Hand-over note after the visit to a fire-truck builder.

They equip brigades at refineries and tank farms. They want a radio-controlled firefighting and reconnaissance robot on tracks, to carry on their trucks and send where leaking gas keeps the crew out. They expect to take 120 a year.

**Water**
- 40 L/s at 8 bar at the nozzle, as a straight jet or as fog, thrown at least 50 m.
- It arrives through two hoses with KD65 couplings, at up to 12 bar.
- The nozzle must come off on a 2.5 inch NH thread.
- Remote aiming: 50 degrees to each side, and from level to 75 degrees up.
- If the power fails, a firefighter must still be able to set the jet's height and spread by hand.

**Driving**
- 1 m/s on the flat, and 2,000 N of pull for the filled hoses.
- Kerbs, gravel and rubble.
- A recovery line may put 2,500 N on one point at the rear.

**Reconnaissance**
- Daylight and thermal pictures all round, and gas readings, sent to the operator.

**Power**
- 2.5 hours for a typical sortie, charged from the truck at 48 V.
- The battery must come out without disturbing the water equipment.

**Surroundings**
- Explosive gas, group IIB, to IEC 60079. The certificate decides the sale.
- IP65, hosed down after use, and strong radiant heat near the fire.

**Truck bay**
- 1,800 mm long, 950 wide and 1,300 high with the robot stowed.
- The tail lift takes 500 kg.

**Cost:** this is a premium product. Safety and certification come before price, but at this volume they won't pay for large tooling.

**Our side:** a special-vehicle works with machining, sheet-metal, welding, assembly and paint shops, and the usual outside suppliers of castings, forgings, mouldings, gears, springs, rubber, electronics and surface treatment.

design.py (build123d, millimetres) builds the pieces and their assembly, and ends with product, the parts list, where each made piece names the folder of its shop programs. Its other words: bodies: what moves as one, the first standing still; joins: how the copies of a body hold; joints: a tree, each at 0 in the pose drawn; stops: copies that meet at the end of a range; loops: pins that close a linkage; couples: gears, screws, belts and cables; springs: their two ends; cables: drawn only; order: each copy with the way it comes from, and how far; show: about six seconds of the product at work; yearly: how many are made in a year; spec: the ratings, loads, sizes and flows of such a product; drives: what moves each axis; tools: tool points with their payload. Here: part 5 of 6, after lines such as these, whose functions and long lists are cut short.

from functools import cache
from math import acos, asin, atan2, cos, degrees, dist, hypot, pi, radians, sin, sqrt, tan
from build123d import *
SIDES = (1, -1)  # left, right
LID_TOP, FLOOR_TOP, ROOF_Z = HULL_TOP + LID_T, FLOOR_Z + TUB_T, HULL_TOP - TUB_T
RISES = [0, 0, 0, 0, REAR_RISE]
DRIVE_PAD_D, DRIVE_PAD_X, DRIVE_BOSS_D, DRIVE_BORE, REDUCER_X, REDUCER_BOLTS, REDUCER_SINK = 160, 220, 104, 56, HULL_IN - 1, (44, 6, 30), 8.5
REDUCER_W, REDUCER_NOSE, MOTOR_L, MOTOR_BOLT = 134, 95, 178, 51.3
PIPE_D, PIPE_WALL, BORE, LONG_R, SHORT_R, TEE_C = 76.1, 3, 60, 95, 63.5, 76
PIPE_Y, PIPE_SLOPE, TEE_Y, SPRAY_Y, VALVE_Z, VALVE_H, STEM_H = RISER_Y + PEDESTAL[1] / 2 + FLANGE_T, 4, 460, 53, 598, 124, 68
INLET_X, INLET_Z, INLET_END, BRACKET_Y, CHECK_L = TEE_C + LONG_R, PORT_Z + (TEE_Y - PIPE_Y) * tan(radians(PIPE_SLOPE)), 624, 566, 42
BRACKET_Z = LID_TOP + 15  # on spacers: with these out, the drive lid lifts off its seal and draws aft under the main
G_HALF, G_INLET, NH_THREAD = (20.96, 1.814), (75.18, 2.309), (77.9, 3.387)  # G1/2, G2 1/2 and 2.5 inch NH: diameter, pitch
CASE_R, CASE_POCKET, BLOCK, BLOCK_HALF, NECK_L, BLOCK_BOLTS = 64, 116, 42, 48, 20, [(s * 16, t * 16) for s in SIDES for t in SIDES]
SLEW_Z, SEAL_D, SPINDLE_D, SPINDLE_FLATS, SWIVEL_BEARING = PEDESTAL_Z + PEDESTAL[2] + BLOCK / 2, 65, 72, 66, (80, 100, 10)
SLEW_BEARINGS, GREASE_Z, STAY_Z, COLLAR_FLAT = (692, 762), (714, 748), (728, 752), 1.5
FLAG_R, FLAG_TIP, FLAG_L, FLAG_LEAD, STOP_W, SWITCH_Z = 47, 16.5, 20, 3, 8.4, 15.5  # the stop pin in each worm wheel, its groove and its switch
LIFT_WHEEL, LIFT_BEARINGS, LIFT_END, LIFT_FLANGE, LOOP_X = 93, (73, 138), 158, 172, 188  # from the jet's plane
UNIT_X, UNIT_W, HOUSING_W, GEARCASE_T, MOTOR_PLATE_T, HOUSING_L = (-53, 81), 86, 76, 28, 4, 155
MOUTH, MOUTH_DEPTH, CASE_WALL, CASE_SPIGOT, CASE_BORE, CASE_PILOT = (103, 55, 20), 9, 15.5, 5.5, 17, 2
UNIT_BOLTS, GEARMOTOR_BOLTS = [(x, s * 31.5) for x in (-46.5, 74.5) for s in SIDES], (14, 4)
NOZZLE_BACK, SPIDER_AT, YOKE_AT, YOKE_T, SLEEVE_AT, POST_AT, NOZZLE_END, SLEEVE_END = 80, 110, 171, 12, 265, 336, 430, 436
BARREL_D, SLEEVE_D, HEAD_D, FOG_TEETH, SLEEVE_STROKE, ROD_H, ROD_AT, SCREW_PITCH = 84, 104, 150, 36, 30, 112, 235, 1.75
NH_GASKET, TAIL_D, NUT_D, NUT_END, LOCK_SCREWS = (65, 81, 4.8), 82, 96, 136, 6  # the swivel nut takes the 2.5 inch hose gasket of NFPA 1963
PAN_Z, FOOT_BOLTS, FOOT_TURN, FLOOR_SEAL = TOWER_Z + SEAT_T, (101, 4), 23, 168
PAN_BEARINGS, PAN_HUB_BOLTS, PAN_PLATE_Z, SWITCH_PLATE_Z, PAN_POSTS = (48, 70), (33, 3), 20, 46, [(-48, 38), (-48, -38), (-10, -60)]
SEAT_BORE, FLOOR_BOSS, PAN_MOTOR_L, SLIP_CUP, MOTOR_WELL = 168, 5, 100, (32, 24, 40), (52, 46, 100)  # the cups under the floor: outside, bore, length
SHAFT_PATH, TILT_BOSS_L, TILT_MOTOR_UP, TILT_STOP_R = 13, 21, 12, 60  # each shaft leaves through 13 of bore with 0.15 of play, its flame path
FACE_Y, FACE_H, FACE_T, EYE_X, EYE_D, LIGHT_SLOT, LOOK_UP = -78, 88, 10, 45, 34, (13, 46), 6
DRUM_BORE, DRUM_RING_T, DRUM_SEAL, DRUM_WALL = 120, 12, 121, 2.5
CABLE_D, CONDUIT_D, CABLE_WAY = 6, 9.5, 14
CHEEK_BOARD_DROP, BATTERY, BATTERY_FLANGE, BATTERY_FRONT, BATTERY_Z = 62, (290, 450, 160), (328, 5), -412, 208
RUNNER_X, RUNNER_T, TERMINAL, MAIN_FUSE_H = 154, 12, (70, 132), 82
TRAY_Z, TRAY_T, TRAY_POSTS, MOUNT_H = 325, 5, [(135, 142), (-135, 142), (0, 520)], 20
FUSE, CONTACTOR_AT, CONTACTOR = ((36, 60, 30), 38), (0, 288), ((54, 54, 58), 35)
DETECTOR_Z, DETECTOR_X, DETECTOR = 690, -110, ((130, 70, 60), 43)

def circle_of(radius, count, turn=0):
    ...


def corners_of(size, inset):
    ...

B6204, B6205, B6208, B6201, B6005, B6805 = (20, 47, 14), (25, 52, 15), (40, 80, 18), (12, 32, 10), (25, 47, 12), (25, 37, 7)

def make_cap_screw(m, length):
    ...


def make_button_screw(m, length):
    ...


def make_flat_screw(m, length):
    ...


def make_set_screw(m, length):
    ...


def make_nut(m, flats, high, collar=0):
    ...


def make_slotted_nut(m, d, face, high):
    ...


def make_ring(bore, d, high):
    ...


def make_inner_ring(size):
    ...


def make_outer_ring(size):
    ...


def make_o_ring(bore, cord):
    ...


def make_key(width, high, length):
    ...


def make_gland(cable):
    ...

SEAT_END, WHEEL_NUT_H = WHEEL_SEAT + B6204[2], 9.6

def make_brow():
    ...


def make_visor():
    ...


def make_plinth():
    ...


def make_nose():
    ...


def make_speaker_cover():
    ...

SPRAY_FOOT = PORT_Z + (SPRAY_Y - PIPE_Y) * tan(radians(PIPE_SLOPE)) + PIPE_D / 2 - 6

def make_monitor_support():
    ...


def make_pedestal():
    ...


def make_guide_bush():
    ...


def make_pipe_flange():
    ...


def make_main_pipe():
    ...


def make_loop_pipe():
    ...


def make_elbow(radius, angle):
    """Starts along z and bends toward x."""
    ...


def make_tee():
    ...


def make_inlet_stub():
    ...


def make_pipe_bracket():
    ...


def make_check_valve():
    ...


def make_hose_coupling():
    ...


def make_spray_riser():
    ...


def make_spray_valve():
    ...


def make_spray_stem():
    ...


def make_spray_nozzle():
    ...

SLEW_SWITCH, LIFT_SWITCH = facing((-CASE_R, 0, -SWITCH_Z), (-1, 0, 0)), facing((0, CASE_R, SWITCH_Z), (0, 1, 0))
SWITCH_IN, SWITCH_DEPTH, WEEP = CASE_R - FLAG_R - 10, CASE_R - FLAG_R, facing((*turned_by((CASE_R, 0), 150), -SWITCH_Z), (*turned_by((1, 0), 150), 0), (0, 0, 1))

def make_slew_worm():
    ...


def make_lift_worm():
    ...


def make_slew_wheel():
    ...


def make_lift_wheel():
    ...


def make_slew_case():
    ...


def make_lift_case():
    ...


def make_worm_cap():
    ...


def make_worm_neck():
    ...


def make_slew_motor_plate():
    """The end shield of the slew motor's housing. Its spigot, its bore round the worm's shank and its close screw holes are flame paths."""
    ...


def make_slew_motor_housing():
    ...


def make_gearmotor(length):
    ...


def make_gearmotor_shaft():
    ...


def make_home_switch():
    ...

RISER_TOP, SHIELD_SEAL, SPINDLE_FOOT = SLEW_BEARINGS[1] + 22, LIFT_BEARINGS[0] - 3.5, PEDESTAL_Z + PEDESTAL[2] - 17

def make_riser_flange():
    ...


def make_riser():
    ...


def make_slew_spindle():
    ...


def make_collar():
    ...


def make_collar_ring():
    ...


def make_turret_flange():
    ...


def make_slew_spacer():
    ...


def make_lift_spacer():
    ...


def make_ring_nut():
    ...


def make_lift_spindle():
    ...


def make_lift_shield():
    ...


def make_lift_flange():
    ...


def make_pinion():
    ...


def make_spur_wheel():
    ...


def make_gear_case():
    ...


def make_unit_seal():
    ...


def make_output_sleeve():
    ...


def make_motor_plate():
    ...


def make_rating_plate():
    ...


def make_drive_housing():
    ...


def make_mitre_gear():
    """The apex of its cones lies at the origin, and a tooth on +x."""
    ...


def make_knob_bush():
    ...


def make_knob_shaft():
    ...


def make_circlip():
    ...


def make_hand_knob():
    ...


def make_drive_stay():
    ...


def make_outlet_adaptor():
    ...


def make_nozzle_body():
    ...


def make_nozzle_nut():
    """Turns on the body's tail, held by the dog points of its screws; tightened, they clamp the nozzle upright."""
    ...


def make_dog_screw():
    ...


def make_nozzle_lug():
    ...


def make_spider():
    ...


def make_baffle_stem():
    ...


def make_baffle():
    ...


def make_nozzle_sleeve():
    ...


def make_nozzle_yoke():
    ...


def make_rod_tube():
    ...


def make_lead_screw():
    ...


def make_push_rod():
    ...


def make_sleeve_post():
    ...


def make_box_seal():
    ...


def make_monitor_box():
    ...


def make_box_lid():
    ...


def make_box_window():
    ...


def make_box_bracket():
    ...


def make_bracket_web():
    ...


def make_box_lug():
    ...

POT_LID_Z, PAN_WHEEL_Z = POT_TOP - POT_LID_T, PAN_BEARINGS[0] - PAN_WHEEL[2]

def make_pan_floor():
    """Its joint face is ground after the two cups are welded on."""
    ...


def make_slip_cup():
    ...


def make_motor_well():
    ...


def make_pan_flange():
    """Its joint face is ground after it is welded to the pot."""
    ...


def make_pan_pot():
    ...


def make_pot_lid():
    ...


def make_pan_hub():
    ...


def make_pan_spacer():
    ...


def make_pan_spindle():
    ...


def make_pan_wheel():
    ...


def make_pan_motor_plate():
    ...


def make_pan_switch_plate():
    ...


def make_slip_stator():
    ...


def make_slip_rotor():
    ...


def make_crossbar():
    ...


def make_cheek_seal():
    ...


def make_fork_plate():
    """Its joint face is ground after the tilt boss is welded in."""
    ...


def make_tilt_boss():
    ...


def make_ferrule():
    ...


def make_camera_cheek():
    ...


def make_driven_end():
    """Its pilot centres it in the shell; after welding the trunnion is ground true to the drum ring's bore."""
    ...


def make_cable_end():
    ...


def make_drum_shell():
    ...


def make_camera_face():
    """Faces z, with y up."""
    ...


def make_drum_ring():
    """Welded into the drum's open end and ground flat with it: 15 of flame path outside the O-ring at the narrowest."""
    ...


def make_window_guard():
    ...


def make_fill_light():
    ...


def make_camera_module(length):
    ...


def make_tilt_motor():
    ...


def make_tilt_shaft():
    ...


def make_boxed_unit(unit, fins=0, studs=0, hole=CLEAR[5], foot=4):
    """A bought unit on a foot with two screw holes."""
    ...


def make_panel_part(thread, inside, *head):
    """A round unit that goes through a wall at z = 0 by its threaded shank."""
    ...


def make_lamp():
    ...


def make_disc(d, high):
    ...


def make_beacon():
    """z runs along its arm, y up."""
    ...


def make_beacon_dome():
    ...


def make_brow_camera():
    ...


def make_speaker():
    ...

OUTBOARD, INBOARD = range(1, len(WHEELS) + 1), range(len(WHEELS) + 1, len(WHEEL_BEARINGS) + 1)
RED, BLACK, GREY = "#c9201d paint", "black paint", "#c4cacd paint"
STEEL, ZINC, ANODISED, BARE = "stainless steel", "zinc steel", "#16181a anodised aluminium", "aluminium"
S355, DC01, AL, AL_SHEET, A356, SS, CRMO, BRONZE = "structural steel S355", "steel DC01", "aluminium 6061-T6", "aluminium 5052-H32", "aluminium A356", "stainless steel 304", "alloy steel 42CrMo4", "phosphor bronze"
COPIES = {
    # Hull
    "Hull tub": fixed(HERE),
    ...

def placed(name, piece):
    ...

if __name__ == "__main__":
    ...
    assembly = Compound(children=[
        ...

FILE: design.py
        *placed("Hatch gland", make_gland(CONDUIT_D)),  # Hatch gland
        *placed("Plinth", make_plinth()),  # Plinth
        *placed("Plinth screw", make_button_screw(5, 10)),  # Plinth screw
        *placed("Brow", make_brow()),  # Brow
        *placed("Brow screw", make_button_screw(6, 16)),  # Brow screw
        *placed("Brow camera", make_brow_camera()),  # Brow camera
        *placed("Visor", make_visor()),  # Visor
        *placed("Visor screw", make_button_screw(6, 16)),  # Visor screw
        *placed("Nose", make_nose()),  # Nose
        *placed("Nose screw", make_button_screw(6, 12)),  # Nose screw
        *placed("Speaker cover", make_speaker_cover()),  # Speaker cover
        *placed("Speaker", make_speaker()),  # Speaker
        *placed("Speaker screw", make_cap_screw(4, 10)),  # Speaker screw
        *placed("Ranger", make_panel_part(18, 22, (21, 1.5))),  # Ranger
        *placed("Ranger nut", make_nut(18, 24, 4)),  # Ranger nut
        *placed("Headlamp", make_lamp()),  # Headlamp
        *placed("Headlamp lens", make_disc(76, 2.5)),  # Headlamp lens
        *placed("Headlamp ring", make_slotted_nut(64, 76, 74, 6)),  # Headlamp ring
        *placed("Beacon", make_beacon()),  # Beacon
        *placed("Beacon dome", make_beacon_dome()),  # Beacon dome
        *placed("Antenna", make_panel_part(16, 12, (38, 8), (30, 24), (16, 108), (20, 130), (15, 360), (15, 9, 366))),  # Antenna
        *placed("Lock nut", make_nut(16, 22, 5)),  # Lock nut
        *placed("Stop button", make_panel_part(22, 28, (36, 14), (20, 22), (42, 32), (42, 28, 37))),  # Stop button
        *placed("Rear camera", make_panel_part(22, 14, (38, 34))),  # Rear camera
        *placed("Panel nut", make_nut(22, 28, 5)),  # Panel nut
        *placed("Gas detector", make_boxed_unit(DETECTOR, hole=5, foot=6)),  # Gas detector
        *placed("Detector screw", make_button_screw(5, 8)),  # Detector screw
        *placed("Monitor support", make_monitor_support()),  # Monitor support
        *placed("Pedestal", make_pedestal()),  # Pedestal
        *placed("Guide bush", make_guide_bush()),  # Guide bush
        *placed("Drain valve", make_panel_part(16, 12, (22, 14), (14, 20))),  # Drain valve
        *placed("Water seal", make_o_ring(SEAL_D - 1, 4)),  # Water seal
        *placed("Pipe flange", make_pipe_flange()),  # Pipe flange
        *placed("Pipe screw", make_cap_screw(8, 25)),  # Pipe screw
        *placed("Main pipe", make_main_pipe()),  # Main pipe
        *placed("Tee", make_tee()),  # Tee
        *placed("Inlet elbow", make_elbow(LONG_R, 90)),  # Inlet elbow
        *placed("Inlet stub", make_inlet_stub()),  # Inlet stub
        *placed("Pipe bracket", make_pipe_bracket()),  # Pipe bracket
        *placed("Bracket spacer", make_ring(8.4, 20, BRACKET_Z - LID_TOP)),  # Bracket spacer
        *placed("Bracket screw", make_cap_screw(8, 45)),  # Bracket screw
        *placed("Check valve", make_check_valve()),  # Check valve
        *placed("Hose coupling", make_hose_coupling()),  # Hose coupling
        *placed("Spray riser", make_spray_riser()),  # Spray riser
        *placed("Spray valve", make_spray_valve()),  # Spray valve
        *placed("Spray stem", make_spray_stem()),  # Spray stem
        *placed("Spray nozzle", make_spray_nozzle()),  # Spray nozzle
        *placed("Slew case", make_slew_case()),  # Slew case
        *placed("Slew wheel", make_slew_wheel()),  # Slew wheel
        *placed("Home flag", make_disc(6, FLAG_L)),  # Home flag
        *placed("Slew worm", make_slew_worm()),  # Slew worm
        *placed("Lift worm", make_lift_worm()),  # Lift worm
        *placed("Worm bearing inner", make_inner_ring(B6201)),  # Worm bearing inner
        *placed("Worm bearing outer", make_outer_ring(B6201)),  # Worm bearing outer
        *placed("Worm cap", make_worm_cap()),  # Worm cap
        *placed("Worm cap screw", make_cap_screw(4, 12)),  # Worm cap screw
        *placed("Worm neck", make_worm_neck()),  # Worm neck
        *placed("Neck screw", make_cap_screw(4, 20)),  # Neck screw
        *placed("Neck foot screw", make_cap_screw(5, 16)),  # Neck foot screw
        *placed("Worm spacer", make_ring(12, 17, NECK_L + 2 + CASE_PILOT)),  # Worm spacer
        *placed("Slew motor plate", make_slew_motor_plate()),  # Slew motor plate
        *placed("Slew motor screw", make_cap_screw(3, 35)),  # Slew motor screw
        *placed("Slew plate screw", make_cap_screw(4, 16)),  # Slew plate screw
        *placed("Slew motor housing", make_slew_motor_housing()),  # Slew motor housing
        *placed("Slew housing screw", make_button_screw(5, 10)),  # Slew housing screw
        *placed("Gearmotor", make_gearmotor(120)),  # Gearmotor
        *placed("Gearmotor shaft", make_gearmotor_shaft()),  # Gearmotor shaft
        *placed("Home switch", make_home_switch()),  # Home switch
        *placed("Switch nut", make_nut(8, 13, 4)),  # Switch nut
        *placed("Riser flange", make_riser_flange()),  # Riser flange
        *placed("Riser", make_riser()),  # Riser
        *placed("Tie screw", make_cap_screw(8, 160)),  # Tie screw
        *placed("Swivel bearing inner", make_inner_ring(SWIVEL_BEARING)),  # Swivel bearing inner
        *placed("Swivel bearing outer", make_outer_ring(SWIVEL_BEARING)),  # Swivel bearing outer
        *placed("Slew spacer", make_slew_spacer()),  # Slew spacer
        *placed("Lift spacer", make_lift_spacer()),  # Lift spacer
        *placed("Ring nut", make_ring_nut()),  # Ring nut
        *placed("Collar", make_collar()),  # Collar
        *placed("Collar ring", make_collar_ring()),  # Collar ring
        *placed("Collar ring screw", make_cap_screw(4, 16)),  # Collar ring screw
        *placed("Grease plug", make_button_screw(5, 8)),  # Grease plug
        *placed("Slew spindle", make_slew_spindle()),  # Slew spindle
        *placed("Turret flange", make_turret_flange()),  # Turret flange
        *placed("Turret screw", make_cap_screw(5, 16)),  # Turret screw
        *placed("Riser elbow", make_elbow(LONG_R, 90)),  # Riser elbow
        *placed("Loop pipe", make_loop_pipe()),  # Loop pipe
        *placed("Return bend", make_elbow(SHORT_R, 180)),  # Return bend
        *placed("Lift flange", make_lift_flange()),  # Lift flange
        *placed("Back seal", make_o_ring(SEAL_D - 0.5, 2)),  # Back seal
        *placed("Lift screw", make_cap_screw(6, 25)),  # Lift screw
        *placed("Lift case", make_lift_case()),  # Lift case
        *placed("Lift shield", make_lift_shield()),  # Lift shield
        *placed("Lift spindle", make_lift_spindle()),  # Lift spindle
        *placed("Shield seal", make_o_ring(85, 3)),  # Shield seal
        *placed("Lift key", make_key(8, 7, 20)),  # Lift key
        *placed("Lift wheel", make_lift_wheel()),  # Lift wheel
        *placed("Outlet elbow", make_elbow(SHORT_R, 90)),  # Outlet elbow
        *placed("Gear case", make_gear_case()),  # Gear case
        *placed("Unit seal", make_unit_seal()),  # Unit seal
        *placed("Output sleeve", make_output_sleeve()),  # Output sleeve
        *placed("Spur wheel", make_spur_wheel()),  # Spur wheel
        *placed("Small key", make_key(3, 3, 10)),  # Small key
        *placed("Spur nut", make_nut(8, 13, 4)),  # Spur nut
        *placed("Pinion", make_pinion()),  # Pinion
        *placed("Pinion screw", make_set_screw(4, 6)),  # Pinion screw
        *placed("Motor plate", make_motor_plate()),  # Motor plate
        *placed("Motor plate screw", make_button_screw(3, 10)),  # Motor plate screw
        *placed("Gearmotor screw", make_button_screw(3, 10)),  # Gearmotor screw
        *placed("Drive housing", make_drive_housing()),  # Drive housing
        *placed("Housing screw", make_cap_screw(5, 25)),  # Housing screw
        *placed("Rating plate", make_rating_plate()),  # Rating plate
        *placed("Rating plate screw", make_button_screw(4, 8)),  # Rating plate screw
        *placed("Mitre gear", make_mitre_gear()),  # Mitre gear
        *placed("Knob bush", make_knob_bush()),  # Knob bush
        *placed("Knob seal", make_o_ring(9.5, 2)),  # Knob seal
        *placed("Knob shaft", make_knob_shaft()),  # Knob shaft
        *placed("Knob key", make_key(3, 3, 10)),  # Knob key
        *placed("Knob circlip", make_circlip()),  # Knob circlip
        *placed("Hand knob", make_hand_knob()),  # Hand knob
        *placed("Knob nut", make_nut(8, 13, 4)),  # Knob nut
        *placed("Unit gland", make_gland(CONDUIT_D)),  # Unit gland
        *placed("Drive stay", make_drive_stay()),  # Drive stay
        *placed("Stay washer", make_ring(5.3, 10, 1)),  # Stay washer
        *placed("Stay screw", make_cap_screw(5, 12)),  # Stay screw
        *placed("Outlet adaptor", make_outlet_adaptor()),  # Outlet adaptor
        *placed("Nozzle gasket", make_ring(*NH_GASKET)),  # Nozzle gasket
        *placed("Nozzle body", make_nozzle_body()),  # Nozzle body
        *placed("Nozzle nut", make_nozzle_nut()),  # Nozzle nut
        *placed("Nozzle lock screw", make_dog_screw()),  # Nozzle lock screw
        *placed("Nozzle lug", make_nozzle_lug()),  # Nozzle lug
        *placed("Spider", make_spider()),  # Spider
        *placed("Baffle stem", make_baffle_stem()),  # Baffle stem
        *placed("Spider screw", make_cap_screw(8, 25)),  # Spider screw
        *placed("Baffle", make_baffle()),  # Baffle
        *placed("Baffle screw", make_cap_screw(8, 30)),  # Baffle screw
        *placed("Sleeve seal", make_o_ring(79, 3)),  # Sleeve seal
        *placed("Nozzle sleeve", make_nozzle_sleeve()),  # Nozzle sleeve
        *placed("Nozzle yoke", make_nozzle_yoke()),  # Nozzle yoke
        *placed("Yoke screw", make_cap_screw(5, 20)),  # Yoke screw
        *placed("Case screw", make_button_screw(5, 20)),  # Case screw
        *placed("Rod tube", make_rod_tube()),  # Rod tube
        *placed("Tube screw", make_cap_screw(4, 16)),  # Tube screw
        *placed("Lead screw", make_lead_screw()),  # Lead screw
        *placed("Push rod", make_push_rod()),  # Push rod
        *placed("Rod seal", make_o_ring(16, 2)),  # Rod seal
        *placed("Sleeve post", make_sleeve_post()),  # Sleeve post
        *placed("Post screw", make_cap_screw(8, 80)),  # Post screw
        *placed("Box bracket", make_box_bracket()),  # Box bracket
        *placed("Bracket web", make_bracket_web()),  # Bracket web
        *placed("Box bracket screw", make_cap_screw(5, 25)),  # Box bracket screw
        *placed("Monitor box", make_monitor_box()),  # Monitor box
        *placed("Box foot screw", make_cap_screw(6, 14)),  # Box foot screw
        *placed("Box seal", make_box_seal()),  # Box seal
        *placed("Box lid", make_box_lid()),  # Box lid
        *placed("Box window", make_box_window()),  # Box window
        *placed("Box screw", make_cap_screw(6, 20)),  # Box screw
        *placed("Box lug", make_box_lug()),  # Box lug
        *placed("Box lug screw", make_cap_screw(5, 16)),  # Box lug screw
        *placed("Box gland", make_gland(CONDUIT_D)),  # Box gland
        *placed("Small gland", make_gland(CABLE_D)),  # Small gland
        *placed("Pan floor", make_pan_floor()),  # Pan floor
        *placed("Slip cup", make_slip_cup()),  # Slip cup
        *placed("Motor well", make_motor_well()),  # Motor well
        *placed("Pan flange", make_pan_flange()),  # Pan flange
        *placed("Pan pot", make_pan_pot()),  # Pan pot
        *placed("Pot lid", make_pot_lid()),  # Pot lid
        *placed("Floor seal", make_o_ring(FLOOR_SEAL, 2)),  # Floor seal
        *placed("Pan seal", make_ring(30, 40, 4)),  # Pan seal
        *placed("Floor screw", make_flat_screw(5, 10)),  # Floor screw
        *placed("Foot washer", make_ring(8.4, 16, 1.6)),  # Foot washer
        *placed("Foot screw", make_cap_screw(8, 20)),  # Foot screw
        *placed("Floor gland", make_gland(CABLE_D)),  # Floor gland
        *placed("Pan hub", make_pan_hub()),  # Pan hub
        *placed("Pan hub screw", make_cap_screw(4, 10)),  # Pan hub screw
        *placed("Pan bearing inner", make_inner_ring(B6005)),  # Pan bearing inner
        *placed("Pan bearing outer", make_outer_ring(B6005)),  # Pan bearing outer
        *placed("Pan spacer", make_pan_spacer()),  # Pan spacer
        *placed("Pan spindle", make_pan_spindle()),  # Pan spindle
        *placed("Pan wheel", make_pan_wheel()),  # Pan wheel
        *placed("Pan nut", make_slotted_nut(25, 38, 32, 7)),  # Pan nut
        *placed("Pan motor plate", make_pan_motor_plate()),  # Pan motor plate
        *placed("Pan switch plate", make_pan_switch_plate()),  # Pan switch plate
        *placed("Pan post", make_ring(4.3, 10, POT_LID_Z - SWITCH_PLATE_Z)),  # Pan post
        *placed("Short pan post", make_ring(4.3, 10, SWITCH_PLATE_Z - MOTOR_PLATE_T - PAN_PLATE_Z)),  # Short pan post
        *placed("Pan post washer", make_ring(4.3, 9, 0.8)),  # Pan post washer
        *placed("Pan post screw", make_cap_screw(4, 80)),  # Pan post screw
        *placed("Pan motor", make_gearmotor(PAN_MOTOR_L)),  # Pan motor
        *placed("Pan motor shaft", make_gearmotor_shaft()),  # Pan motor shaft
        *placed("Slip stator", make_slip_stator()),  # Slip stator
        *placed("Slip rotor", make_slip_rotor()),  # Slip rotor
        *placed("Slip screw", make_cap_screw(4, 8)),  # Slip screw
        *placed("Slip washer", make_ring(4.3, 9, 0.8)),  # Slip washer
        *placed("Crossbar", make_crossbar()),  # Crossbar
        *placed("Crossbar screw", make_cap_screw(5, 30)),  # Crossbar screw
        *placed("Fork plate", make_fork_plate()),  # Fork plate
        *placed("Tilt boss", make_tilt_boss()),  # Tilt boss
        *placed("Ferrule", make_ferrule()),  # Ferrule
        *placed("Fork screw", make_cap_screw(6, 20)),  # Fork screw
        *placed("Cheek seal", make_cheek_seal()),  # Cheek seal
        *placed("Camera cheek", make_camera_cheek()),  # Camera cheek
        *placed("Cheek screw", make_cap_screw(5, 14)),  # Cheek screw
        *placed("Tilt bearing inner", make_inner_ring(B6805)),  # Tilt bearing inner

        *placed("Tilt bearing outer", make_outer_ring(B6805)),  # Tilt bearing outer
        *placed("Tilt motor", make_tilt_motor()),  # Tilt motor
        *placed("Tilt shaft", make_tilt_shaft()),  # Tilt shaft
        *placed("Tilt motor post", make_ring(3.2, 8, TILT_MOTOR_UP)),  # Tilt motor post
        *placed("Tilt motor screw", make_cap_screw(3, 20)),  # Tilt motor screw
        *placed("Driven end", make_driven_end()),  # Driven end
        *placed("Tilt stop", make_disc(6, 12)),  # Tilt stop
        *placed("Cable end", make_cable_end()),  # Cable end
        *placed("Drum screw", make_flat_screw(5, 14)),  # Drum screw
        *placed("Drum shell", make_drum_shell()),  # Drum shell
        *placed("Drum ring", make_drum_ring()),  # Drum ring
        *placed("Drum seal", make_o_ring(DRUM_SEAL, 2)),  # Drum seal
        *placed("Camera face", make_camera_face()),  # Camera face
        *placed("Window guard", make_window_guard()),  # Window guard
        *placed("Thermal window", make_disc(EYE_D + 10, 6)),  # Thermal window
        *placed("Camera window", make_disc(EYE_D + 10, 6)),  # Camera window
        *placed("Fill light", make_fill_light()),  # Fill light
        *placed("Thermal camera", make_camera_module(70)),  # Thermal camera
        *placed("Zoom camera", make_camera_module(100)),  # Zoom camera
        *placed("Camera screw", make_cap_screw(4, 8)),  # Camera screw
    ])


def thread(male, d, pitch, start, end, at=(0, 0)):
    return {"male": male, "d": d, "pitch": pitch, "from": [*at, start], "to": [*at, end]}


def switch_thread(plane):
    return {"male": False, "d": 8, "pitch": 1, "from": list(plane.origin), "to": list(plane.offset(-SWITCH_DEPTH).origin)}


def made(folder, material, finish, *threads):
    return {"folder": folder, "material": material, "finish": finish, **({"threads": list(threads)} if threads else {})}


def bought(name, finish=None, grams=None, *threads):
    return {key: value for key, value in (("bought", name), ("finish", finish), ("grams", grams), ("threads", list(threads))) if value}


def rubber(name, grams=None):
    return {**bought(name, "black rubber", grams), "material": "rubber EPDM" if "EPDM" in name else "rubber NBR"}


def fitting(name, finish, grams):
    return {**bought(name + " 304", finish, grams), "material": SS}


def worm_wheel(bore):
    return {**bought(f"throated worm wheel, module 2, 54 teeth, bronze CuSn12Ni, bore {bore}", "bronze"), "material": BRONZE}


def glass(name, finish, grams):
    return {**bought(name, finish, grams), "material": "glass"}


DAMPER_NAME, REAR_DAMPER_NAME = "coil-over damper 150 x 30", "coil-over damper 185 x 30"
LAMP_NAME, BEACON_NAME = "flameproof LED headlamp 24 V 12 W", "flameproof beacon with sounder 24 V 3 W"
REDUCER_NAME = "helical-bevel gearbox reducer 25:1, 250 N m, hollow shaft 30"
MOTOR_NAME = "brushless servo motor 48 V 2 kW 3000 rpm, flange 130, with 8 N m spring brake and encoder"
GEARMOTOR_NAME = "sealed planetary DC gear motor 36 mm, 24 V 60 W, 2.2 N m at 215 rpm, with encoder"
PAN_MOTOR_NAME, TILT_MOTOR_NAME = "planetary DC gear motor 36 mm, 24 V 6 W, 2 N m, with encoder", "DC worm gear motor 24 V 10 W, 4 N m, with encoder"
BIG_GLAND, SMALL_GLAND, GLAND_THREAD = "flameproof barrier cable gland M16x1.5 for 8 to 10 mm", "flameproof barrier cable gland M16x1.5 for 5 to 7 mm", thread(True, 16, 1.5, 0, -8)
SLIP_NAME = "capsule slip ring IP65, 18 ways, 2 A, with two Ethernet links"
BATTERY_THREADS = [{"male": False, "d": 5, "pitch": 0.8, "from": [s * FUSE[1], BATTERY_FRONT, MAIN_FUSE_H], "to": [s * FUSE[1], BATTERY_FRONT + 10, MAIN_FUSE_H]} for s in SIDES]
GEARMOTOR_THREADS = [thread(False, 3, 0.5, 0, -8, at) for at in circle_of(*GEARMOTOR_BOLTS)]
REDUCER_THREADS = [thread(False, 8, 1.25, 0, -22, at) for at in circle_of(*REDUCER_BOLTS)] + [
    {"male": False, "d": 8, "pitch": 1.25, "from": [-REDUCER_NOSE, u, v - 69], "to": [18 - REDUCER_NOSE, u, v - 69]} for u, v in corners_of((2 * MOTOR_BOLT,) * 2, 0)]

PIECES = {
    # Hull
    "Hull tub": made("hull_tub", S355, RED),
    "Hull side": made("hull_side", S355, RED),
    "Top frame": made("top_frame", S355, RED),
    "Bulkhead": made("bulkhead", S355, RED),
    "Bulkhead rib": made("bulkhead_rib", S355, RED),
    "Hull rib": made("hull_rib", S355, RED),
    "Floor rib": made("floor_rib", S355, RED),
    "Stay head": made("stay_head", S355, RED),
    "Side rib": made("side_rib", S355, RED),
    "Roller beam": made("roller_beam", S355, RED),
    "Gland pad": made("gland_pad", S355, RED),
    "Stern pad": made("stern_pad", S355, RED),
    "Drive pad": made("drive_pad", S355, RED),
    "Front frame": made("front_frame", S355, RED),
    "Battery rail": made("battery_rail", S355, RED),
    "Battery lug": made("battery_lug", S355, RED),
    "Tray post": made("tray_post", S355, RED),
    "Ballast bar": made("ballast_bar", S355, RED),
    "Cover lug": made("cover_lug", S355, RED),
    "Tow eye": made("tow_eye", S355, RED),
    "Brow bracket": made("brow_bracket", S355, RED),
    "Nose bar": made("nose_bar", S355, RED),
    "Battery lid": made("battery_lid", S355, RED),
    "Drive lid": made("drive_lid", AL, BARE),
    "Battery hatch": made("battery_hatch", AL, BARE),
    "Hatch seal": rubber("O-ring 325x3 NBR"),
    "Hatch screw": bought("ISO4762 M8x25", ZINC),
    "Lid seal": rubber("O-ring 505x3 NBR"),
    "Lid screw": bought("ISO4017 M8x25", ZINC),
    "Lid stay washer": bought("bonded seal washer M12, steel and NBR", ZINC, 2.5),
    "Lid stay screw": bought("ISO4017 M12x35", ZINC),
    "Breather": bought("flameproof sintered breather M24x1.5, IP66", STEEL, 110, thread(True, 24, 1.5, 0, -12)),
    # Running gear
    "Pivot pin": made("pivot_pin", CRMO, "chrome"),
    "Pivot boss": made("pivot_boss", S355, RED),
    "Anchor pin": made("anchor_pin", CRMO, RED),
    "Anchor pad": made("anchor_pad", S355, RED),
    "Roller pad": made("roller_pad", S355, RED),
    "Roller axle": made("roller_axle", CRMO, RED),
    "Stub axle": made("stub_axle", CRMO, BLACK),
    "Idler axle": made("idler_axle", CRMO, BLACK),
    "Swing arm": made("swing_arm", S355, BLACK),
    "Pivot tube": made("pivot_tube", S355, BLACK),
    "Pivot bush": made("pivot_bush", BRONZE, "bronze"),
    "Pivot seal": rubber("ORING 19.5x2"),
    "Grease nipple": bought("grease nipple DIN 71412 A M6", ZINC, 3, thread(True, 6, 1, 0, -4)),
    "Eye pin": made("eye_pin", CRMO, BLACK),
    "Damper body": bought(DAMPER_NAME, BLACK, 260, thread(True, 32, 1.5, 14, 34)),
    "Damper rod": bought(DAMPER_NAME, STEEL, 170),
    "Spring collar": bought(DAMPER_NAME, BARE, 20, thread(False, 32, 1.5, 0, 7)),
    "Spring": made("spring", "spring steel", RED),
    "Rear damper body": bought(REAR_DAMPER_NAME, BLACK, 340, thread(True, 32, 1.5, 14, 34)),
    "Rear damper rod": bought(REAR_DAMPER_NAME, STEEL, 200),
    "Rear spring collar": bought(REAR_DAMPER_NAME, BARE, 20, thread(False, 32, 1.5, 0, 7)),
    "Rear spring": made("rear_spring", "spring steel", RED),
    "Damper nut": bought("ISO7040 M10"),
    "Road wheel": made("road_wheel", AL, ANODISED),
    "Idler": made("idler", AL, ANODISED),
    "Roller": made("roller", AL, ANODISED),
    "Wheel bearing inner": bought("ball bearing 6204-2RS 20x47x14", "steel"),
    "Wheel bearing outer": bought("ball bearing 6204-2RS 20x47x14", "steel"),
    "Idler bearing inner": bought("ball bearing 6205-2RS 25x52x15", "steel"),
    "Idler bearing outer": bought("ball bearing 6205-2RS 25x52x15", "steel"),
    "Wheel spacer": made("wheel_spacer", AL, BARE),
    "Wheel nut": bought("lock nut GUK M20x1 with nylon insert", "steel", 27, thread(False, 20, 1, 0, WHEEL_NUT_H)),
    "Hub cap": made("hub_cap", AL, ANODISED),
    "Wheel cover": made("wheel_cover", AL_SHEET, ANODISED),
    "Slide pad": made("slide_pad", S355, RED),
    "Idler slide": made("idler_slide", S355, BLACK),
    "Slide washer": bought("ISO7089 M12"),
    "Slide bolt": bought("ISO4017 M12x45"),
    "Jack lug": made("jack_lug", S355, RED),
    "Jack bolt": bought("ISO4017 M16x80"),
    "Jack nut": bought("ISO4035 M16"),
    "Left rail": made("left_rail", AL_SHEET, RED),
    "Right rail": made("right_rail", AL_SHEET, RED),
    "Rail screw": bought("ISO4017 M10x20", STEEL),
    "Rail flap": made("rail_flap", AL_SHEET, RED),
    "Flap screw": bought("ISO4017 M6x16", STEEL),
    "Flap nut": bought("ISO4032 M6", STEEL),
    "Guard boss": made("guard_boss", AL, RED),
    "Left guard": made("left_guard", AL_SHEET, GREY),
    "Right guard": made("right_guard", AL_SHEET, GREY),
    "Guard screw": bought("ISO7380 M8x16", STEEL),
    "Track": rubber("antistatic rubber track 150 x 72 x 42 with steel cords and cores", 19000),
    # Track drives
    "Sprocket": made("sprocket", S355, BLACK),
    "Sprocket hub": made("sprocket_hub", S355, BLACK),
    "Drive shaft": made("drive_shaft", CRMO, "blackened steel"),
    "Reducer key": bought("parallel key DIN 6885 8x7x70", "steel", 30),
    "Sprocket key": bought("parallel key DIN 6885 10x8x36", "steel", 21),
    "Hub washer": bought("washer DIN 440 M12", ZINC, 43),
    "Hub screw": bought("ISO4762 M12x25", STEEL),
    "Shaft bearing inner": bought("ball bearing 6208-2RS 40x80x18", "steel", 130),
    "Shaft bearing outer": bought("ball bearing 6208-2RS 40x80x18", "steel", 240),
    "Cartridge": made("cartridge", AL, RED),
    "Cartridge seal": rubber("ORING 105x3"),
    "Cartridge screw": bought("ISO4762 M8x20", ZINC),
    "Seal cover": made("seal_cover", AL, BARE),
    "Shaft seal": rubber("double-lip shaft seal 40x55x7 NBR"),
    "Seal cover screw": bought("ISO4762 M6x20", STEEL),
    "Reducer case": bought(REDUCER_NAME, "grey paint", 8600, *REDUCER_THREADS),
    "Reducer output": bought(REDUCER_NAME, "steel", 1150),
    "Reducer input": bought(REDUCER_NAME, "steel", 360),
    "Reducer screw": bought("ISO4762 M8x30", ZINC),
    "Motor stator": bought(MOTOR_NAME, BLACK, 6800),
    "Motor rotor": bought(MOTOR_NAME, "steel", 2900),
    "Motor brake": bought(MOTOR_NAME, ZINC, 1600),
    "Motor encoder": bought(MOTOR_NAME, "black plastic", 120),
    "Motor screw": bought("ISO4762 M8x30", STEEL),
    # Supply and controls
    "Battery": bought("steel-cased lithium-ion battery 48 V 80 Ah 13S with BMS protection, thermistor and handles", "#27415f paint", 34000, *BATTERY_THREADS),
    "Battery screw": bought("ISO4762 M8x12", STEEL),
    "Main fuse": bought("fuse 125 A 80 V in holder", "black plastic", 120),
    "Fuse screw": bought("ISO4762 M5x10", STEEL),
    "Bulkhead gland": bought(BIG_GLAND, STEEL, 45, GLAND_THREAD),
    "Rib grommet": rubber("cable grommet 10x14x6 NBR"),
    "Lid gland": bought("flameproof potted cable gland M16x1.5 with keyed socket and plug, for 5 to 7 mm", STEEL, 70, thread(True, 16, 1.5, 0, -12)),
    "Monitor gland": bought("flameproof potted cable gland M16x1.5 with keyed socket and plug, for 8 to 10 mm", STEEL, 65, thread(True, 16, 1.5, 0, -12)),
    "Isolator": bought("flameproof battery isolator switch 48 V 150 A", "#c9201d plastic", 320, thread(True, 24, 1.5, 0, -14)),
    "Charge socket": bought("flameproof charge socket 60 V 20 A with cap", BARE, 210, thread(True, 24, 1.5, 0, -14)),
    "Rubber mount": bought("anti-vibration mount 25x20 M8", "black rubber", 32, thread(True, 8, 1.25, 0, -12), thread(False, 8, 1.25, MOUNT_H, MOUNT_H - 10)),
    "Tray": made("tray", AL, BARE),
    "Tray screw": bought("ISO4762 M8x14", STEEL),
    "Earth screw": bought("ISO4762 M5x8", STEEL),
    "Motor controller": bought("brushless motor controller 48 V 80 A peak, CAN, with precharge and a brake output on its own supply input", BARE, 1100),
    "Fuse block": bought("flameproof two-way fuse block 80 V, 15 A and 25 A, under a screw cap", BARE, 290, thread(True, 24, 1.5, 0, -14)),
    "Contactor": bought("sealed contactor 200 A with auxiliary contact, coil 24 V", "black plastic", 430),
    "Converter": bought("fused DC-DC converter 48 V to 24 V 15 A", BARE, 520),
    "Radio": bought("data, video and two-way audio radio 24 V 12 W with four-port switch", BLACK, 260),
    "Barrier": bought("Zener barrier, four channels, 24 V", "blue plastic", 130),
    "Unit screw": bought("ISO4762 M5x10", STEEL),
    "Control board": made("control_board", "FR4", "green plastic"),
    "Axis board": made("axis_board", "FR4", "green plastic"),
    "Board spacer": bought("spacer 6x3.2x6", "brass", 1),
    "Board screw": bought("ISO4762 M3x12", STEEL),
    # Covers and what they carry
    "Left cover": made("left_cover", AL_SHEET, RED),
    "Right cover": made("right_cover", AL_SHEET, RED),
    "Cover deck": made("cover_deck", AL_SHEET, RED),
    "Tower hood": made("tower_hood", AL_SHEET, RED),
    "Rear hood": made("rear_hood", AL_SHEET, RED),
    "Camera seat": made("camera_seat", AL, RED),
    "Cover screw": bought("ISO7380 M6x12", STEEL),
    "Tower hatch": made("tower_hatch", AL_SHEET, BLACK),
    "Deck plate": made("deck_plate", AL_SHEET, BLACK),
    "Clinch nut": bought("CLINCH M5"),
    "Panel screw": bought("ISO7380 M5x8", BLACK),
    "Hatch gland": bought("GLAND M16", STEEL),
    "Plinth": made("plinth", A356, BLACK),
    "Plinth screw": bought("ISO7380 M5x10", STEEL),
    "Brow": made("brow", A356, RED),
    "Brow screw": bought("ISO7380 M6x16", STEEL),
    "Brow camera": bought("flameproof daylight and thermal camera, 90 degrees wide, Ethernet, 24 V 4 W", STEEL, 450, thread(True, 16, 1.5, 0, -12)),
    "Visor": made("visor", A356, BLACK),
    "Visor screw": bought("ISO7380 M6x16", STEEL),
    "Nose": made("nose", DC01, RED),
    "Nose screw": bought("ISO7380 M6x12", STEEL),
    "Speaker cover": made("speaker_cover", AL, RED),
    "Speaker": bought("flameproof loudspeaker 8 ohm 5 W", "black plastic", 380),
    "Speaker screw": bought("ISO4762 M4x10", STEEL),
    "Ranger": bought("intrinsically safe ultrasonic range sensor M18, 24 V", "#3a3d40 paint", 45, thread(True, 18, 1, 0, -22)),
    "Ranger nut": bought("lock nut M18x1", "brass", 8, thread(False, 18, 1, 0, 4)),
    "Headlamp": bought(LAMP_NAME, STEEL, 380, thread(True, 64, 1.5, 0, -16)),
    "Headlamp lens": bought(LAMP_NAME, "#5b6467 plastic", 30),
    "Headlamp ring": bought("lock ring M64x1.5", BARE, 20, thread(False, 64, 1.5, 0, 6)),
    "Beacon": bought(BEACON_NAME, STEEL, 330, thread(True, 16, 1.5, 0, -12)),
    "Beacon dome": bought(BEACON_NAME, "#a3141c plastic", 25),
    "Antenna": bought("rod antenna 1.4 GHz with isolating coupler", "black plastic", 190, thread(True, 16, 1.5, 0, -12)),
    "Lock nut": bought("lock nut M16x1.5", "brass", 8, thread(False, 16, 1.5, 0, 5)),
    "Stop button": bought("flameproof emergency stop button, 3 NC, 24 V 10 A", "#c9201d plastic", 110, thread(True, 22, 1.5, 0, -14)),
    "Rear camera": bought("flameproof rear-view camera, Ethernet, 24 V 2 W", STEEL, 190, thread(True, 22, 1.5, 0, -14)),
    "Panel nut": bought("lock nut M22x1.5", "brass", 12, thread(False, 22, 1.5, 0, 5)),
    "Gas detector": bought("intrinsically safe six-gas detector with microphone, 24 V", "yellow plastic", 620, *[thread(False, 5, 0.8, 0, 6, (0, s * DETECTOR[1])) for s in SIDES]),
    "Detector screw": bought("ISO7380 M5x8", STEEL),
    # Pipework
    "Monitor support": made("monitor_support", S355, RED),
    "Pedestal": made("pedestal", AL, "#4a4d50 paint"),
    "Guide bush": made("guide_bush", BRONZE, "bronze"),
    "Drain valve": bought("automatic ball-drip drain valve M16x1.5, 16 bar", "brass", 45, thread(True, 16, 1.5, 0, -12)),
    "Water seal": rubber("ORING 64x4"),
    "Pipe flange": made("pipe_flange", SS, STEEL),
    "Pipe screw": bought("ISO4762 M8x25", STEEL),
    "Main pipe": made("main_pipe", SS, STEEL),
    "Tee": fitting("butt-weld tee DN65 76.1x3", STEEL, 1050),
    "Inlet elbow": fitting("butt-weld elbow 90 LR DN65 76.1x3", STEEL, 820),
    "Inlet stub": made("inlet_stub", SS, STEEL),
    "Pipe bracket": made("pipe_bracket", SS, STEEL),
    "Bracket spacer": bought("spacer 20x8.4x15", STEEL, 30),
    "Bracket screw": bought("ISO4762 M8x45", ZINC),
    "Check valve": bought("flap check valve G2 1/2, 16 bar", ANODISED, 620, thread(True, *G_INLET, 0, -20), thread(False, *G_INLET, CHECK_L, CHECK_L - 22)),
    "Hose coupling": bought("fire hose coupling KD65, G2 1/2, 16 bar", "#2440c4 paint", 430, thread(True, *G_INLET, 0, -20)),
    "Spray riser": made("spray_riser", SS, STEEL, thread(True, *G_HALF, VALVE_Z - SPRAY_FOOT, VALVE_Z - SPRAY_FOOT + 13)),
    "Spray valve": bought("flameproof solenoid valve G1/2, 24 V 10 W, 16 bar", STEEL, 1400, thread(False, *G_HALF, 0, 16), thread(False, *G_HALF, VALVE_H, VALVE_H - 16)),
    "Spray stem": made("spray_stem", AL, ANODISED, thread(True, *G_HALF, -4, -13), thread(True, *G_HALF, STEM_H + 4, STEM_H + 13)),
    "Spray nozzle": bought("full-cone spray nozzle G1/2", "brass", 70, thread(False, *G_HALF, 0, 15)),
    # Slew and elevation
    "Slew case": made("slew_case", AL, BARE, switch_thread(SLEW_SWITCH)),
    "Slew wheel": worm_wheel("72 with two flats"),
    "Home flag": bought("hardened dowel pin ISO 8734 6 m6 x 20", "steel"),
    "Slew worm": made("slew_worm", CRMO, "steel"),
    "Lift worm": made("lift_worm", CRMO, "steel"),
    "Worm bearing inner": bought("BEARING 6201"),
    "Worm bearing outer": bought("BEARING 6201"),
    "Worm cap": made("worm_cap", AL, RED),
    "Worm cap screw": bought("ISO4762 M4x12", STEEL),
    "Worm neck": made("worm_neck", AL, ANODISED),
    "Neck screw": bought("ISO4762 M4x20", STEEL),
    "Neck foot screw": bought("ISO4762 M5x16", BLACK),
    "Worm spacer": bought("spacer 17x12x24", "steel", 21),
    "Slew motor plate": made("slew_motor_plate", AL, BARE),
    "Slew motor screw": bought("ISO4762 M3x35", STEEL),
    "Slew plate screw": bought("ISO4762 M4x16", STEEL),
    "Slew motor housing": made("slew_motor_housing", AL, BARE),
    "Slew housing screw": bought("ISO7380 M5x10", STEEL),
    "Gearmotor": bought(GEARMOTOR_NAME, "steel", 620, *GEARMOTOR_THREADS),
    "Gearmotor shaft": bought(GEARMOTOR_NAME, "steel", 10),
    "Home switch": bought("intrinsically safe inductive proximity switch M8, NAMUR", STEEL, 12, thread(True, 8, 1, -6, 24)),
    "Switch nut": bought("lock nut M8x1", STEEL, 3, thread(False, 8, 1, 0, 4)),
    "Riser flange": made("riser_flange", S355, RED),
    "Riser": made("riser", S355, RED, thread(True, 80, 1.5, SLEW_BEARINGS[1] + SWIVEL_BEARING[2], RISER_TOP)),
    "Tie screw": bought("ISO4762 M8x160", STEEL),
    "Swivel bearing inner": bought("ball bearing 6816-2RS 80x100x10", "steel", 65),
    "Swivel bearing outer": bought("ball bearing 6816-2RS 80x100x10", "steel", 85),
    "Slew spacer": made("slew_spacer", AL, BARE),
    "Lift spacer": made("lift_spacer", AL, BARE),
    "Ring nut": made("ring_nut", BRONZE, "bronze", thread(False, 80, 1.5, 0, 9.5)),
    "Collar": made("collar", AL, RED),
    "Collar ring": made("collar_ring", AL, RED),
    "Collar ring screw": bought("ISO4762 M4x16", STEEL),
    "Grease plug": bought("ISO7380 M5x8", STEEL),
    "Slew spindle": made("slew_spindle", SS, STEEL),
    "Turret flange": made("turret_flange", SS, RED),
    "Turret screw": bought("ISO4762 M5x16", STEEL),
    "Riser elbow": fitting("butt-weld elbow 90 LR DN65 76.1x3", RED, 820),
    "Loop pipe": made("loop_pipe", SS, RED),
    "Return bend": fitting("butt-weld return 180 SR DN65 76.1x3", RED, 1090),
    "Lift flange": made("lift_flange", SS, RED),
    "Back seal": rubber("ORING 64.5x2"),
    "Lift screw": bought("ISO4762 M6x25", STEEL),
    "Lift case": made("lift_case", AL, RED, switch_thread(LIFT_SWITCH)),
    "Lift shield": made("lift_shield", AL, RED),
    "Lift spindle": made("lift_spindle", SS, RED, thread(True, 80, 1.5, LIFT_BEARINGS[1] + SWIVEL_BEARING[2], LIFT_END)),
    "Shield seal": rubber("ORING 85x3"),
    "Lift key": bought("parallel key DIN 6885 8x7x20", "steel", 8),
    "Lift wheel": worm_wheel("80 with keyway"),
    "Outlet elbow": fitting("butt-weld elbow 90 SR DN65 76.1x3", RED, 550),
    # Red drive units
    "Gear case": made("gear_case", AL, ANODISED),
    "Unit seal": rubber("O-ring 90x2 NBR"),
    "Output sleeve": made("output_sleeve", BRONZE, "bronze"),
    "Spur wheel": made("spur_wheel", "steel C45", "steel"),
    "Small key": bought("parallel key DIN 6885 3x3x10", "steel", 0.66),
    "Spur nut": bought("ISO4035 M8"),
    "Pinion": made("pinion", "steel C45", "steel"),
    "Pinion screw": bought("ISO4026 M4x6"),
    "Motor plate": made("motor_plate", AL, ANODISED),
    "Motor plate screw": bought("ISO7380 M3x10", STEEL),
    "Gearmotor screw": bought("ISO7380 M3x10", STEEL),
    "Drive housing": made("drive_housing", A356, RED),
    "Housing screw": bought("ISO4762 M5x25", STEEL),
    "Rating plate": made("rating_plate", AL_SHEET, RED),
    "Rating plate screw": bought("ISO7380 M4x8", STEEL),
    "Mitre gear": bought("mitre gear, module 1.5, 20 teeth, hardened C45, bore 10 with keyway", "steel"),
    "Knob bush": made("knob_bush", BRONZE, "bronze"),
    "Knob seal": rubber("ORING 9.5x2"),
    "Knob shaft": made("knob_shaft", SS, STEEL),
    "Knob key": bought("parallel key DIN 6885 3x3x10", STEEL, 0.66),
    "Knob circlip": {**bought("circlip DIN 471 10x1", "steel"), "flexible": True},
    "Hand knob": made("hand_knob", AL, ANODISED),
    "Knob nut": bought("ISO4035 M8", STEEL),
    "Unit gland": bought(BIG_GLAND, STEEL, 45, GLAND_THREAD),
    "Drive stay": made("drive_stay", SS, BLACK),
    "Stay washer": bought("ISO7089 M5", STEEL),
    "Stay screw": bought("ISO4762 M5x12", STEEL),
    # Nozzle
    "Outlet adaptor": made("outlet_adaptor", SS, RED, thread(True, *NH_THREAD, NOZZLE_BACK + 5.5, SPIDER_AT - 9)),
    "Nozzle gasket": rubber("hose gasket 2.5 inch 81x65x4.8 EPDM"),
    "Nozzle body": made("nozzle_body", AL, ANODISED),
    "Nozzle nut": made("nozzle_nut", AL, ANODISED, thread(False, *NH_THREAD, NOZZLE_BACK + 2, SPIDER_AT - 7)),
    "Nozzle lock screw": bought("dog-point set screw DIN 915 M6x10", STEEL, 1.6, thread(True, 6, 1, 0, -6.8)),
    "Nozzle lug": made("nozzle_lug", AL, ANODISED),
    "Spider": made("spider", SS, STEEL),
    "Baffle stem": made("baffle_stem", SS, STEEL),
    "Spider screw": bought("ISO4762 M8x25", STEEL),
    "Baffle": made("baffle", AL, ANODISED),
    "Baffle screw": bought("ISO4762 M8x30", STEEL),
    "Sleeve seal": rubber("ORING 79x3"),
    "Nozzle sleeve": made("nozzle_sleeve", AL, ANODISED),
    "Nozzle yoke": made("nozzle_yoke", AL, ANODISED),
    "Yoke screw": bought("ISO4762 M5x20", STEEL),
    "Case screw": bought("ISO7380 M5x20", BLACK),
    "Rod tube": made("rod_tube", AL, ANODISED),
    "Tube screw": bought("ISO4762 M4x16", STEEL),
    "Lead screw": made("lead_screw", SS, STEEL, thread(True, 12, SCREW_PITCH, 58, ROD_AT - YOKE_AT + 44)),
    "Push rod": made("push_rod", BRONZE, "#26282a blackened bronze", thread(False, 12, SCREW_PITCH, 0, 47)),
    "Rod seal": rubber("ORING 16x2"),
    "Sleeve post": made("sleeve_post", SS, STEEL),
    "Post screw": bought("ISO4762 M8x80", STEEL),
    # Monitor box
    "Box bracket": made("box_bracket", SS, RED),
    "Bracket web": made("bracket_web", SS, RED),
    "Box bracket screw": bought("ISO4762 M5x25", STEEL),
    "Monitor box": made("monitor_box", AL, "#d9e0dc paint"),
    "Box foot screw": bought("ISO4762 M6x14", STEEL),
    "Box seal": rubber("O-ring 104x2 NBR"),
    "Box lid": made("box_lid", AL, ANODISED),
    "Box window": glass("toughened smoked window 96x58x5", "#77706f plastic", 60),
    "Box screw": bought("ISO4762 M6x20", STEEL),
    "Box lug": made("box_lug", AL, ANODISED),
    "Box lug screw": bought("ISO4762 M5x16", STEEL),
    "Box gland": bought(BIG_GLAND, STEEL, 45, GLAND_THREAD),
    "Small gland": bought(SMALL_GLAND, STEEL, 55, GLAND_THREAD),
    # Camera
    "Pan floor": made("pan_floor", SS, STEEL),
    "Slip cup": made("slip_cup", SS, STEEL, thread(False, 16, 1.5, -SLIP_CUP[2], 8 - SLIP_CUP[2])),
    "Motor well": made("motor_well", SS, STEEL, thread(False, 16, 1.5, -MOTOR_WELL[2], 8 - MOTOR_WELL[2])),
    "Pan flange": made("pan_flange", SS, STEEL),
    "Pan pot": made("pan_pot", SS, STEEL),
    "Pot lid": made("pot_lid", SS, STEEL),
    "Floor seal": rubber("ORING 168x2"),
    "Pan seal": rubber("shaft seal 30x40x4 NBR"),
    "Floor screw": bought("ISO10642 M5x10", STEEL),
    "Foot washer": bought("ISO7089 M8", STEEL),
    "Foot screw": bought("ISO4762 M8x20", STEEL),
    "Floor gland": bought(SMALL_GLAND, STEEL, 55, GLAND_THREAD),
    "Pan hub": made("pan_hub", AL, BARE),
    "Pan hub screw": bought("ISO4762 M4x10", STEEL),
    "Pan bearing inner": bought("BEARING 6005"),
    "Pan bearing outer": bought("BEARING 6005"),
    "Pan spacer": made("pan_spacer", AL, BARE),
    "Pan spindle": made("pan_spindle", SS, STEEL),
    "Pan wheel": made("pan_wheel", "steel C45", "steel"),
    "Pan nut": bought("lock nut KM5 M25x1.5", "steel", 25, thread(False, 25, 1.5, 0, 7)),
    "Pan motor plate": made("pan_motor_plate", AL, BARE),
    "Pan switch plate": made("pan_switch_plate", AL, BARE),
    "Pan post": bought("spacer 10x4.3x45", STEEL, 23),
    "Short pan post": bought("spacer 10x4.3x22", STEEL, 11),
    "Pan post washer": bought("ISO7089 M4", STEEL),
    "Pan post screw": bought("ISO4762 M4x80", STEEL),
    "Pan motor": bought(PAN_MOTOR_NAME, "steel", 450, *GEARMOTOR_THREADS),
    "Pan motor shaft": bought(PAN_MOTOR_NAME, "steel", 10),
    "Slip stator": bought(SLIP_NAME, "black plastic", 40),
    "Slip rotor": bought(SLIP_NAME, "black plastic", 10),
    "Slip screw": bought("ISO4762 M4x8", STEEL),
    "Slip washer": bought("ISO7089 M4", STEEL),
    "Crossbar": made("crossbar", AL, BARE),
    "Crossbar screw": bought("ISO4762 M5x30", STEEL),
    "Fork plate": made("fork_plate", SS, STEEL),
    "Tilt boss": made("tilt_boss", SS, STEEL),
    "Ferrule": made("ferrule", SS, STEEL),
    "Fork screw": bought("ISO4762 M6x20", STEEL),
    "Cheek seal": rubber("O-ring 188x2 NBR"),
    "Camera cheek": made("camera_cheek", SS, STEEL),
    "Cheek screw": bought("ISO4762 M5x14", STEEL),
    "Tilt bearing inner": bought("ball bearing 6805-2RS 25x37x7", "steel"),
    "Tilt bearing outer": bought("ball bearing 6805-2RS 25x37x7", "steel"),
    "Tilt motor": bought(TILT_MOTOR_NAME, ZINC, 390),
    "Tilt shaft": bought(TILT_MOTOR_NAME, "steel", 22),
    "Tilt motor post": bought("spacer 8x3.2x12", BARE, 1.4),
    "Tilt motor screw": bought("ISO4762 M3x20", STEEL),
    "Driven end": made("driven_end", SS, STEEL),
    "Tilt stop": bought("ISO2338 6x12", STEEL),
    "Cable end": made("cable_end", SS, STEEL),
    "Drum screw": bought("ISO10642 M5x14", STEEL),
    "Drum shell": made("drum_shell", SS, STEEL),
    "Drum ring": made("drum_ring", SS, STEEL),
    "Drum seal": rubber("ORING 121x2"),
    "Camera face": made("camera_face", SS, STEEL),
    "Window guard": made("window_guard", SS, STEEL),
    "Thermal window": glass("germanium window 44x6", "#15171c plastic", 48),
    "Camera window": glass("coated toughened glass window 44x6", "#35141b plastic", 23),
    "Fill light": bought("potted infrared illuminator 24 V 3 W", "#24161a plastic", 35),
    "Thermal camera": bought("thermal camera module 384x288, Ethernet, 24 V 2 W", BLACK, 160),
    "Zoom camera": bought("zoom camera module 1080p, Ethernet, 24 V 4 W", BLACK, 270),
    "Camera screw": bought("ISO4762 M4x8", STEEL),
}

# ---------------------------------------------------------------- the product

X, Y, Z = (1, 0, 0), (0, 1, 0), (0, 0, 1)
BACK = (0, 0, -1)


def xyz(vector):
    return [round(v, 4) for v in Vector(vector)]


def point(place, x=0, y=0, z=0):
    return xyz((place * Pos(x, y, z)).position)


def toward(place, way=Z):
    return xyz(Vector(point(place, *way)) - place.position)


def copies(name, only=None):
    """The names of a piece's copies: all, those with these numbers, or those on this body."""
    return [f"{name}-{k}" for k, (body, at) in enumerate(COPIES[name], 1) if only is None or (body == only if isinstance(only, str) else k in only)]


def place_of(copy):
    name, number = copy.rsplit("-", 1)
    return COPIES[name][int(number) - 1][1]


def by_station(name):
    """The copies of a damper's piece, in the order of the stations; the last of each side is the long one."""
    short, long = copies(name), copies("Rear " + name.lower())
    return [(long if rise else short).pop(0) for rise in RISES * 2]


def joined(how, first, second):
    """Pairs two lists of copies off; the shorter one's copies take an equal share each."""
    first, second = [copies(side) if isinstance(side, str) else side for side in (first, second)]
    count = max(len(first), len(second))
    return [[first[k * len(first) // count], second[k * len(second) // count], how] for k in range(count)]


def put(name, travel, way=Z, only=None, also=(), **more):
    """Steps that bring a piece's copies in along a way in their own frame, those from one direction together."""
    steps = {}
    for copy in copies(name, only):
        direction = tuple(round(v, 3) + 0.0 for v in toward(place_of(copy), way))
        step = steps.setdefault(direction, {"put": [], "from": toward(place_of(copy), way), "travel": travel, **more})
        step["put"] += [copy] + [copy.replace(name, other) for other in also]
    return list(steps.values())


def bearing(name, travel, way=Z, only=None):
    return put(f"{name} bearing inner", travel, way, only, [f"{name} bearing outer"])


def first(*names):
    return [{"put": list(names)}]


def unit(name, steps, way=None, travel=None, **more):
    """Built aside, and put in as one."""
    return [{"group": name, "steps": steps}, {"put": ["@" + name], **({"from": list(way), "travel": travel} if way else more)}]


def hinge(name, carrier, place, **more):
    return {"name": name, "type": "hinge", "on": carrier, "moves": more.pop("moves", name), "at": point(place), "axis": toward(place), **more}


def geared(follower, driver, ratio, wheel, pinion, **more):
    return {"follows": follower, "drive": driver, "ratio": ratio, "between": [wheel, pinion], **more}


BODIES = {"frame": []}
for piece, listed in COPIES.items():
    for number, (body, at) in enumerate(listed, 1):
        BODIES.setdefault(body, []).append(f"{piece}-{number}")
SPRINGS, DAMPER_BODIES, DAMPER_RODS, SPRING_COLLARS = [by_station(name) for name in ("Spring", "Damper body", "Damper rod", "Spring collar")]
ALL_WHEELS = copies("Road wheel") + copies("Idler") + copies("Roller")

# Screws and plain nuts go in with threadlocker, pipe threads with sealant, and keyed hubs, nozzle lugs and home flags with retaining compound
# The rigid flanges of the gear cases lie on liquid gasket; flame paths, bushes, gears and the lead screw are greased, and all ball bearings are sealed
JOINS = [
    # MAG seams of the hull, the arms and the cover. The 42CrMo4 pins and axles are welded at 250 C preheat, and hull, arms and slides are then stress-relieved at 560 C
    *joined("weld", "Hull side", "Hull tub"), *joined("weld", "Hull side", "Top frame"), *joined("weld", "Hull side", "Bulkhead"), *joined("weld", "Hull side", "Nose bar"),
    *[join for name in ("Top frame", "Front frame", "Bulkhead", "Hull rib", "Floor rib", "Battery rail", "Tray post", "Ballast bar", "Tow eye", "Stern pad") for join in joined("weld", name, "Hull tub")],
    *[join for name in ("Front frame", "Battery lid", "Side rib", "Battery lug", "Roller beam", "Drive pad", "Pivot boss", "Anchor pad", "Roller pad", "Slide pad", "Jack lug", "Cover lug") for join in joined("weld", name, "Hull side")],
    *[join for name in ("Hull rib", "Floor rib") for side in copies("Hull side") for join in joined("weld", name, [side])],
    *[join for name in ("Hull rib", "Front frame", "Top frame", "Brow bracket", "Monitor support") for join in joined("weld", name, "Battery lid")],
    *joined("weld", "Bulkhead rib", "Bulkhead"), *joined("weld", "Stay head", "Floor rib"), *joined("weld", "Side rib", "Top frame"), *joined("weld", "Battery rail", "Front frame"), *joined("weld", "Roller axle", "Roller pad"),
    *joined("weld", "Anchor pin", "Anchor pad"), *joined("weld", "Anchor pin", "Hull side"), *joined("weld", "Gland pad", "Bulkhead"), *joined("weld", "Bulkhead", "Top frame"),
    *joined("weld", "Pivot tube", "Swing arm"), *joined("weld", "Eye pin", "Swing arm"), *joined("weld", "Stub axle", "Swing arm"), *joined("weld", "Idler axle", "Idler slide"),
    *joined("weld", "Guard boss", ["Left rail-1", "Right rail-1"]), *joined("weld", "Sprocket", "Sprocket hub"), *joined("weld", "Riser", "Riser flange"), *joined("weld", "Bracket web", "Box bracket"),
    *[join for name in ("Cover deck", "Tower hood", "Rear hood") for join in joined("weld", name, ["Left cover-1", "Right cover-1"])],
    *joined("weld", ["Cover deck-1", "Rear hood-1", "Camera seat-1"], "Tower hood"),
    # TIG seams in stainless steel; after welding, spigot and face of the turret flange are ground true to the slew spindle, and those of the riser flange to the riser
    *joined("weld", ["Pipe flange-1", "Tee-1", "Spray riser-1"], "Main pipe"), *joined("weld", "Inlet elbow", "Tee"), *joined("weld", "Inlet elbow", "Inlet stub"), *joined("weld", "Inlet stub", "Pipe bracket"),
    *joined("weld", ["Slew spindle-1", "Turret flange-1", "Riser elbow-1", "Loop pipe-1", "Return bend-1"], ["Turret flange-1", "Riser elbow-1", "Loop pipe-1", "Return bend-1", "Lift flange-1"]),
    *joined("weld", ["Lift spindle-1", "Outlet adaptor-1"], "Outlet elbow"), *joined("weld", ["Pan flange-1", "Pot lid-1"], "Pan pot"), *joined("weld", ["Slip cup-1", "Motor well-1"], "Pan floor"), *joined("weld", "Tilt boss", "Fork plate"),
    *joined("weld", ["Drum shell-1", "Window guard-1", "Drum ring-1", "Driven end-1"], "Camera face"), *joined("weld", ["Drum ring-1", "Driven end-1"], "Drum shell"), *joined("weld", "Tilt stop", "Driven end"),
    # Press fits
    *joined("press", "Pivot pin", "Pivot boss"), *joined("press", "Guide bush", "Pedestal"), *joined("press", "Knob bush", "Drive housing"),
    *joined("press", "Pivot bush", "Pivot tube"), *joined("press", "Hub cap", ALL_WHEELS), *joined("press", "Idler bearing outer", "Idler"),
    *joined("press", copies("Wheel bearing outer", OUTBOARD), ALL_WHEELS), *joined("press", copies("Wheel bearing outer", INBOARD), copies("Road wheel") + copies("Roller")),
    *joined("press", "Shaft bearing inner", "Drive shaft"), *joined("press", "Shaft seal", "Seal cover"),
    *joined("press", copies("Worm bearing inner", (1, 2, 3, 4)), ["Slew worm-1", "Lift worm-1"]),
    *joined("press", "Tilt bearing outer", "Tilt boss"), *joined("press", "Tilt bearing inner", ["Driven end-1", "Cable end-1"]),
    *joined("press", "Lift shield", "Lift case"), *joined("press", "Nozzle lug", "Nozzle nut"), *joined("press", "Home flag", ["Slew wheel-1", "Lift wheel-1"]), *joined("press", "Pan seal", "Pot lid"),
    *joined("press", copies("Clinch nut", range(1, 7)), "Cover deck"), *joined("press", copies("Clinch nut", range(7, 11)), "Tower hood"),
    # Cemented
    *joined("glue", "Box window", "Box lid"), *joined("glue", ["Thermal window-1", "Camera window-1", "Fill light-1"], "Camera face"), *joined("glue", "Slip rotor", "Pan spindle"), *joined("glue", "Ferrule", "Crossbar"),
    *joined("glue", "Wheel cover", "Road wheel"),
]
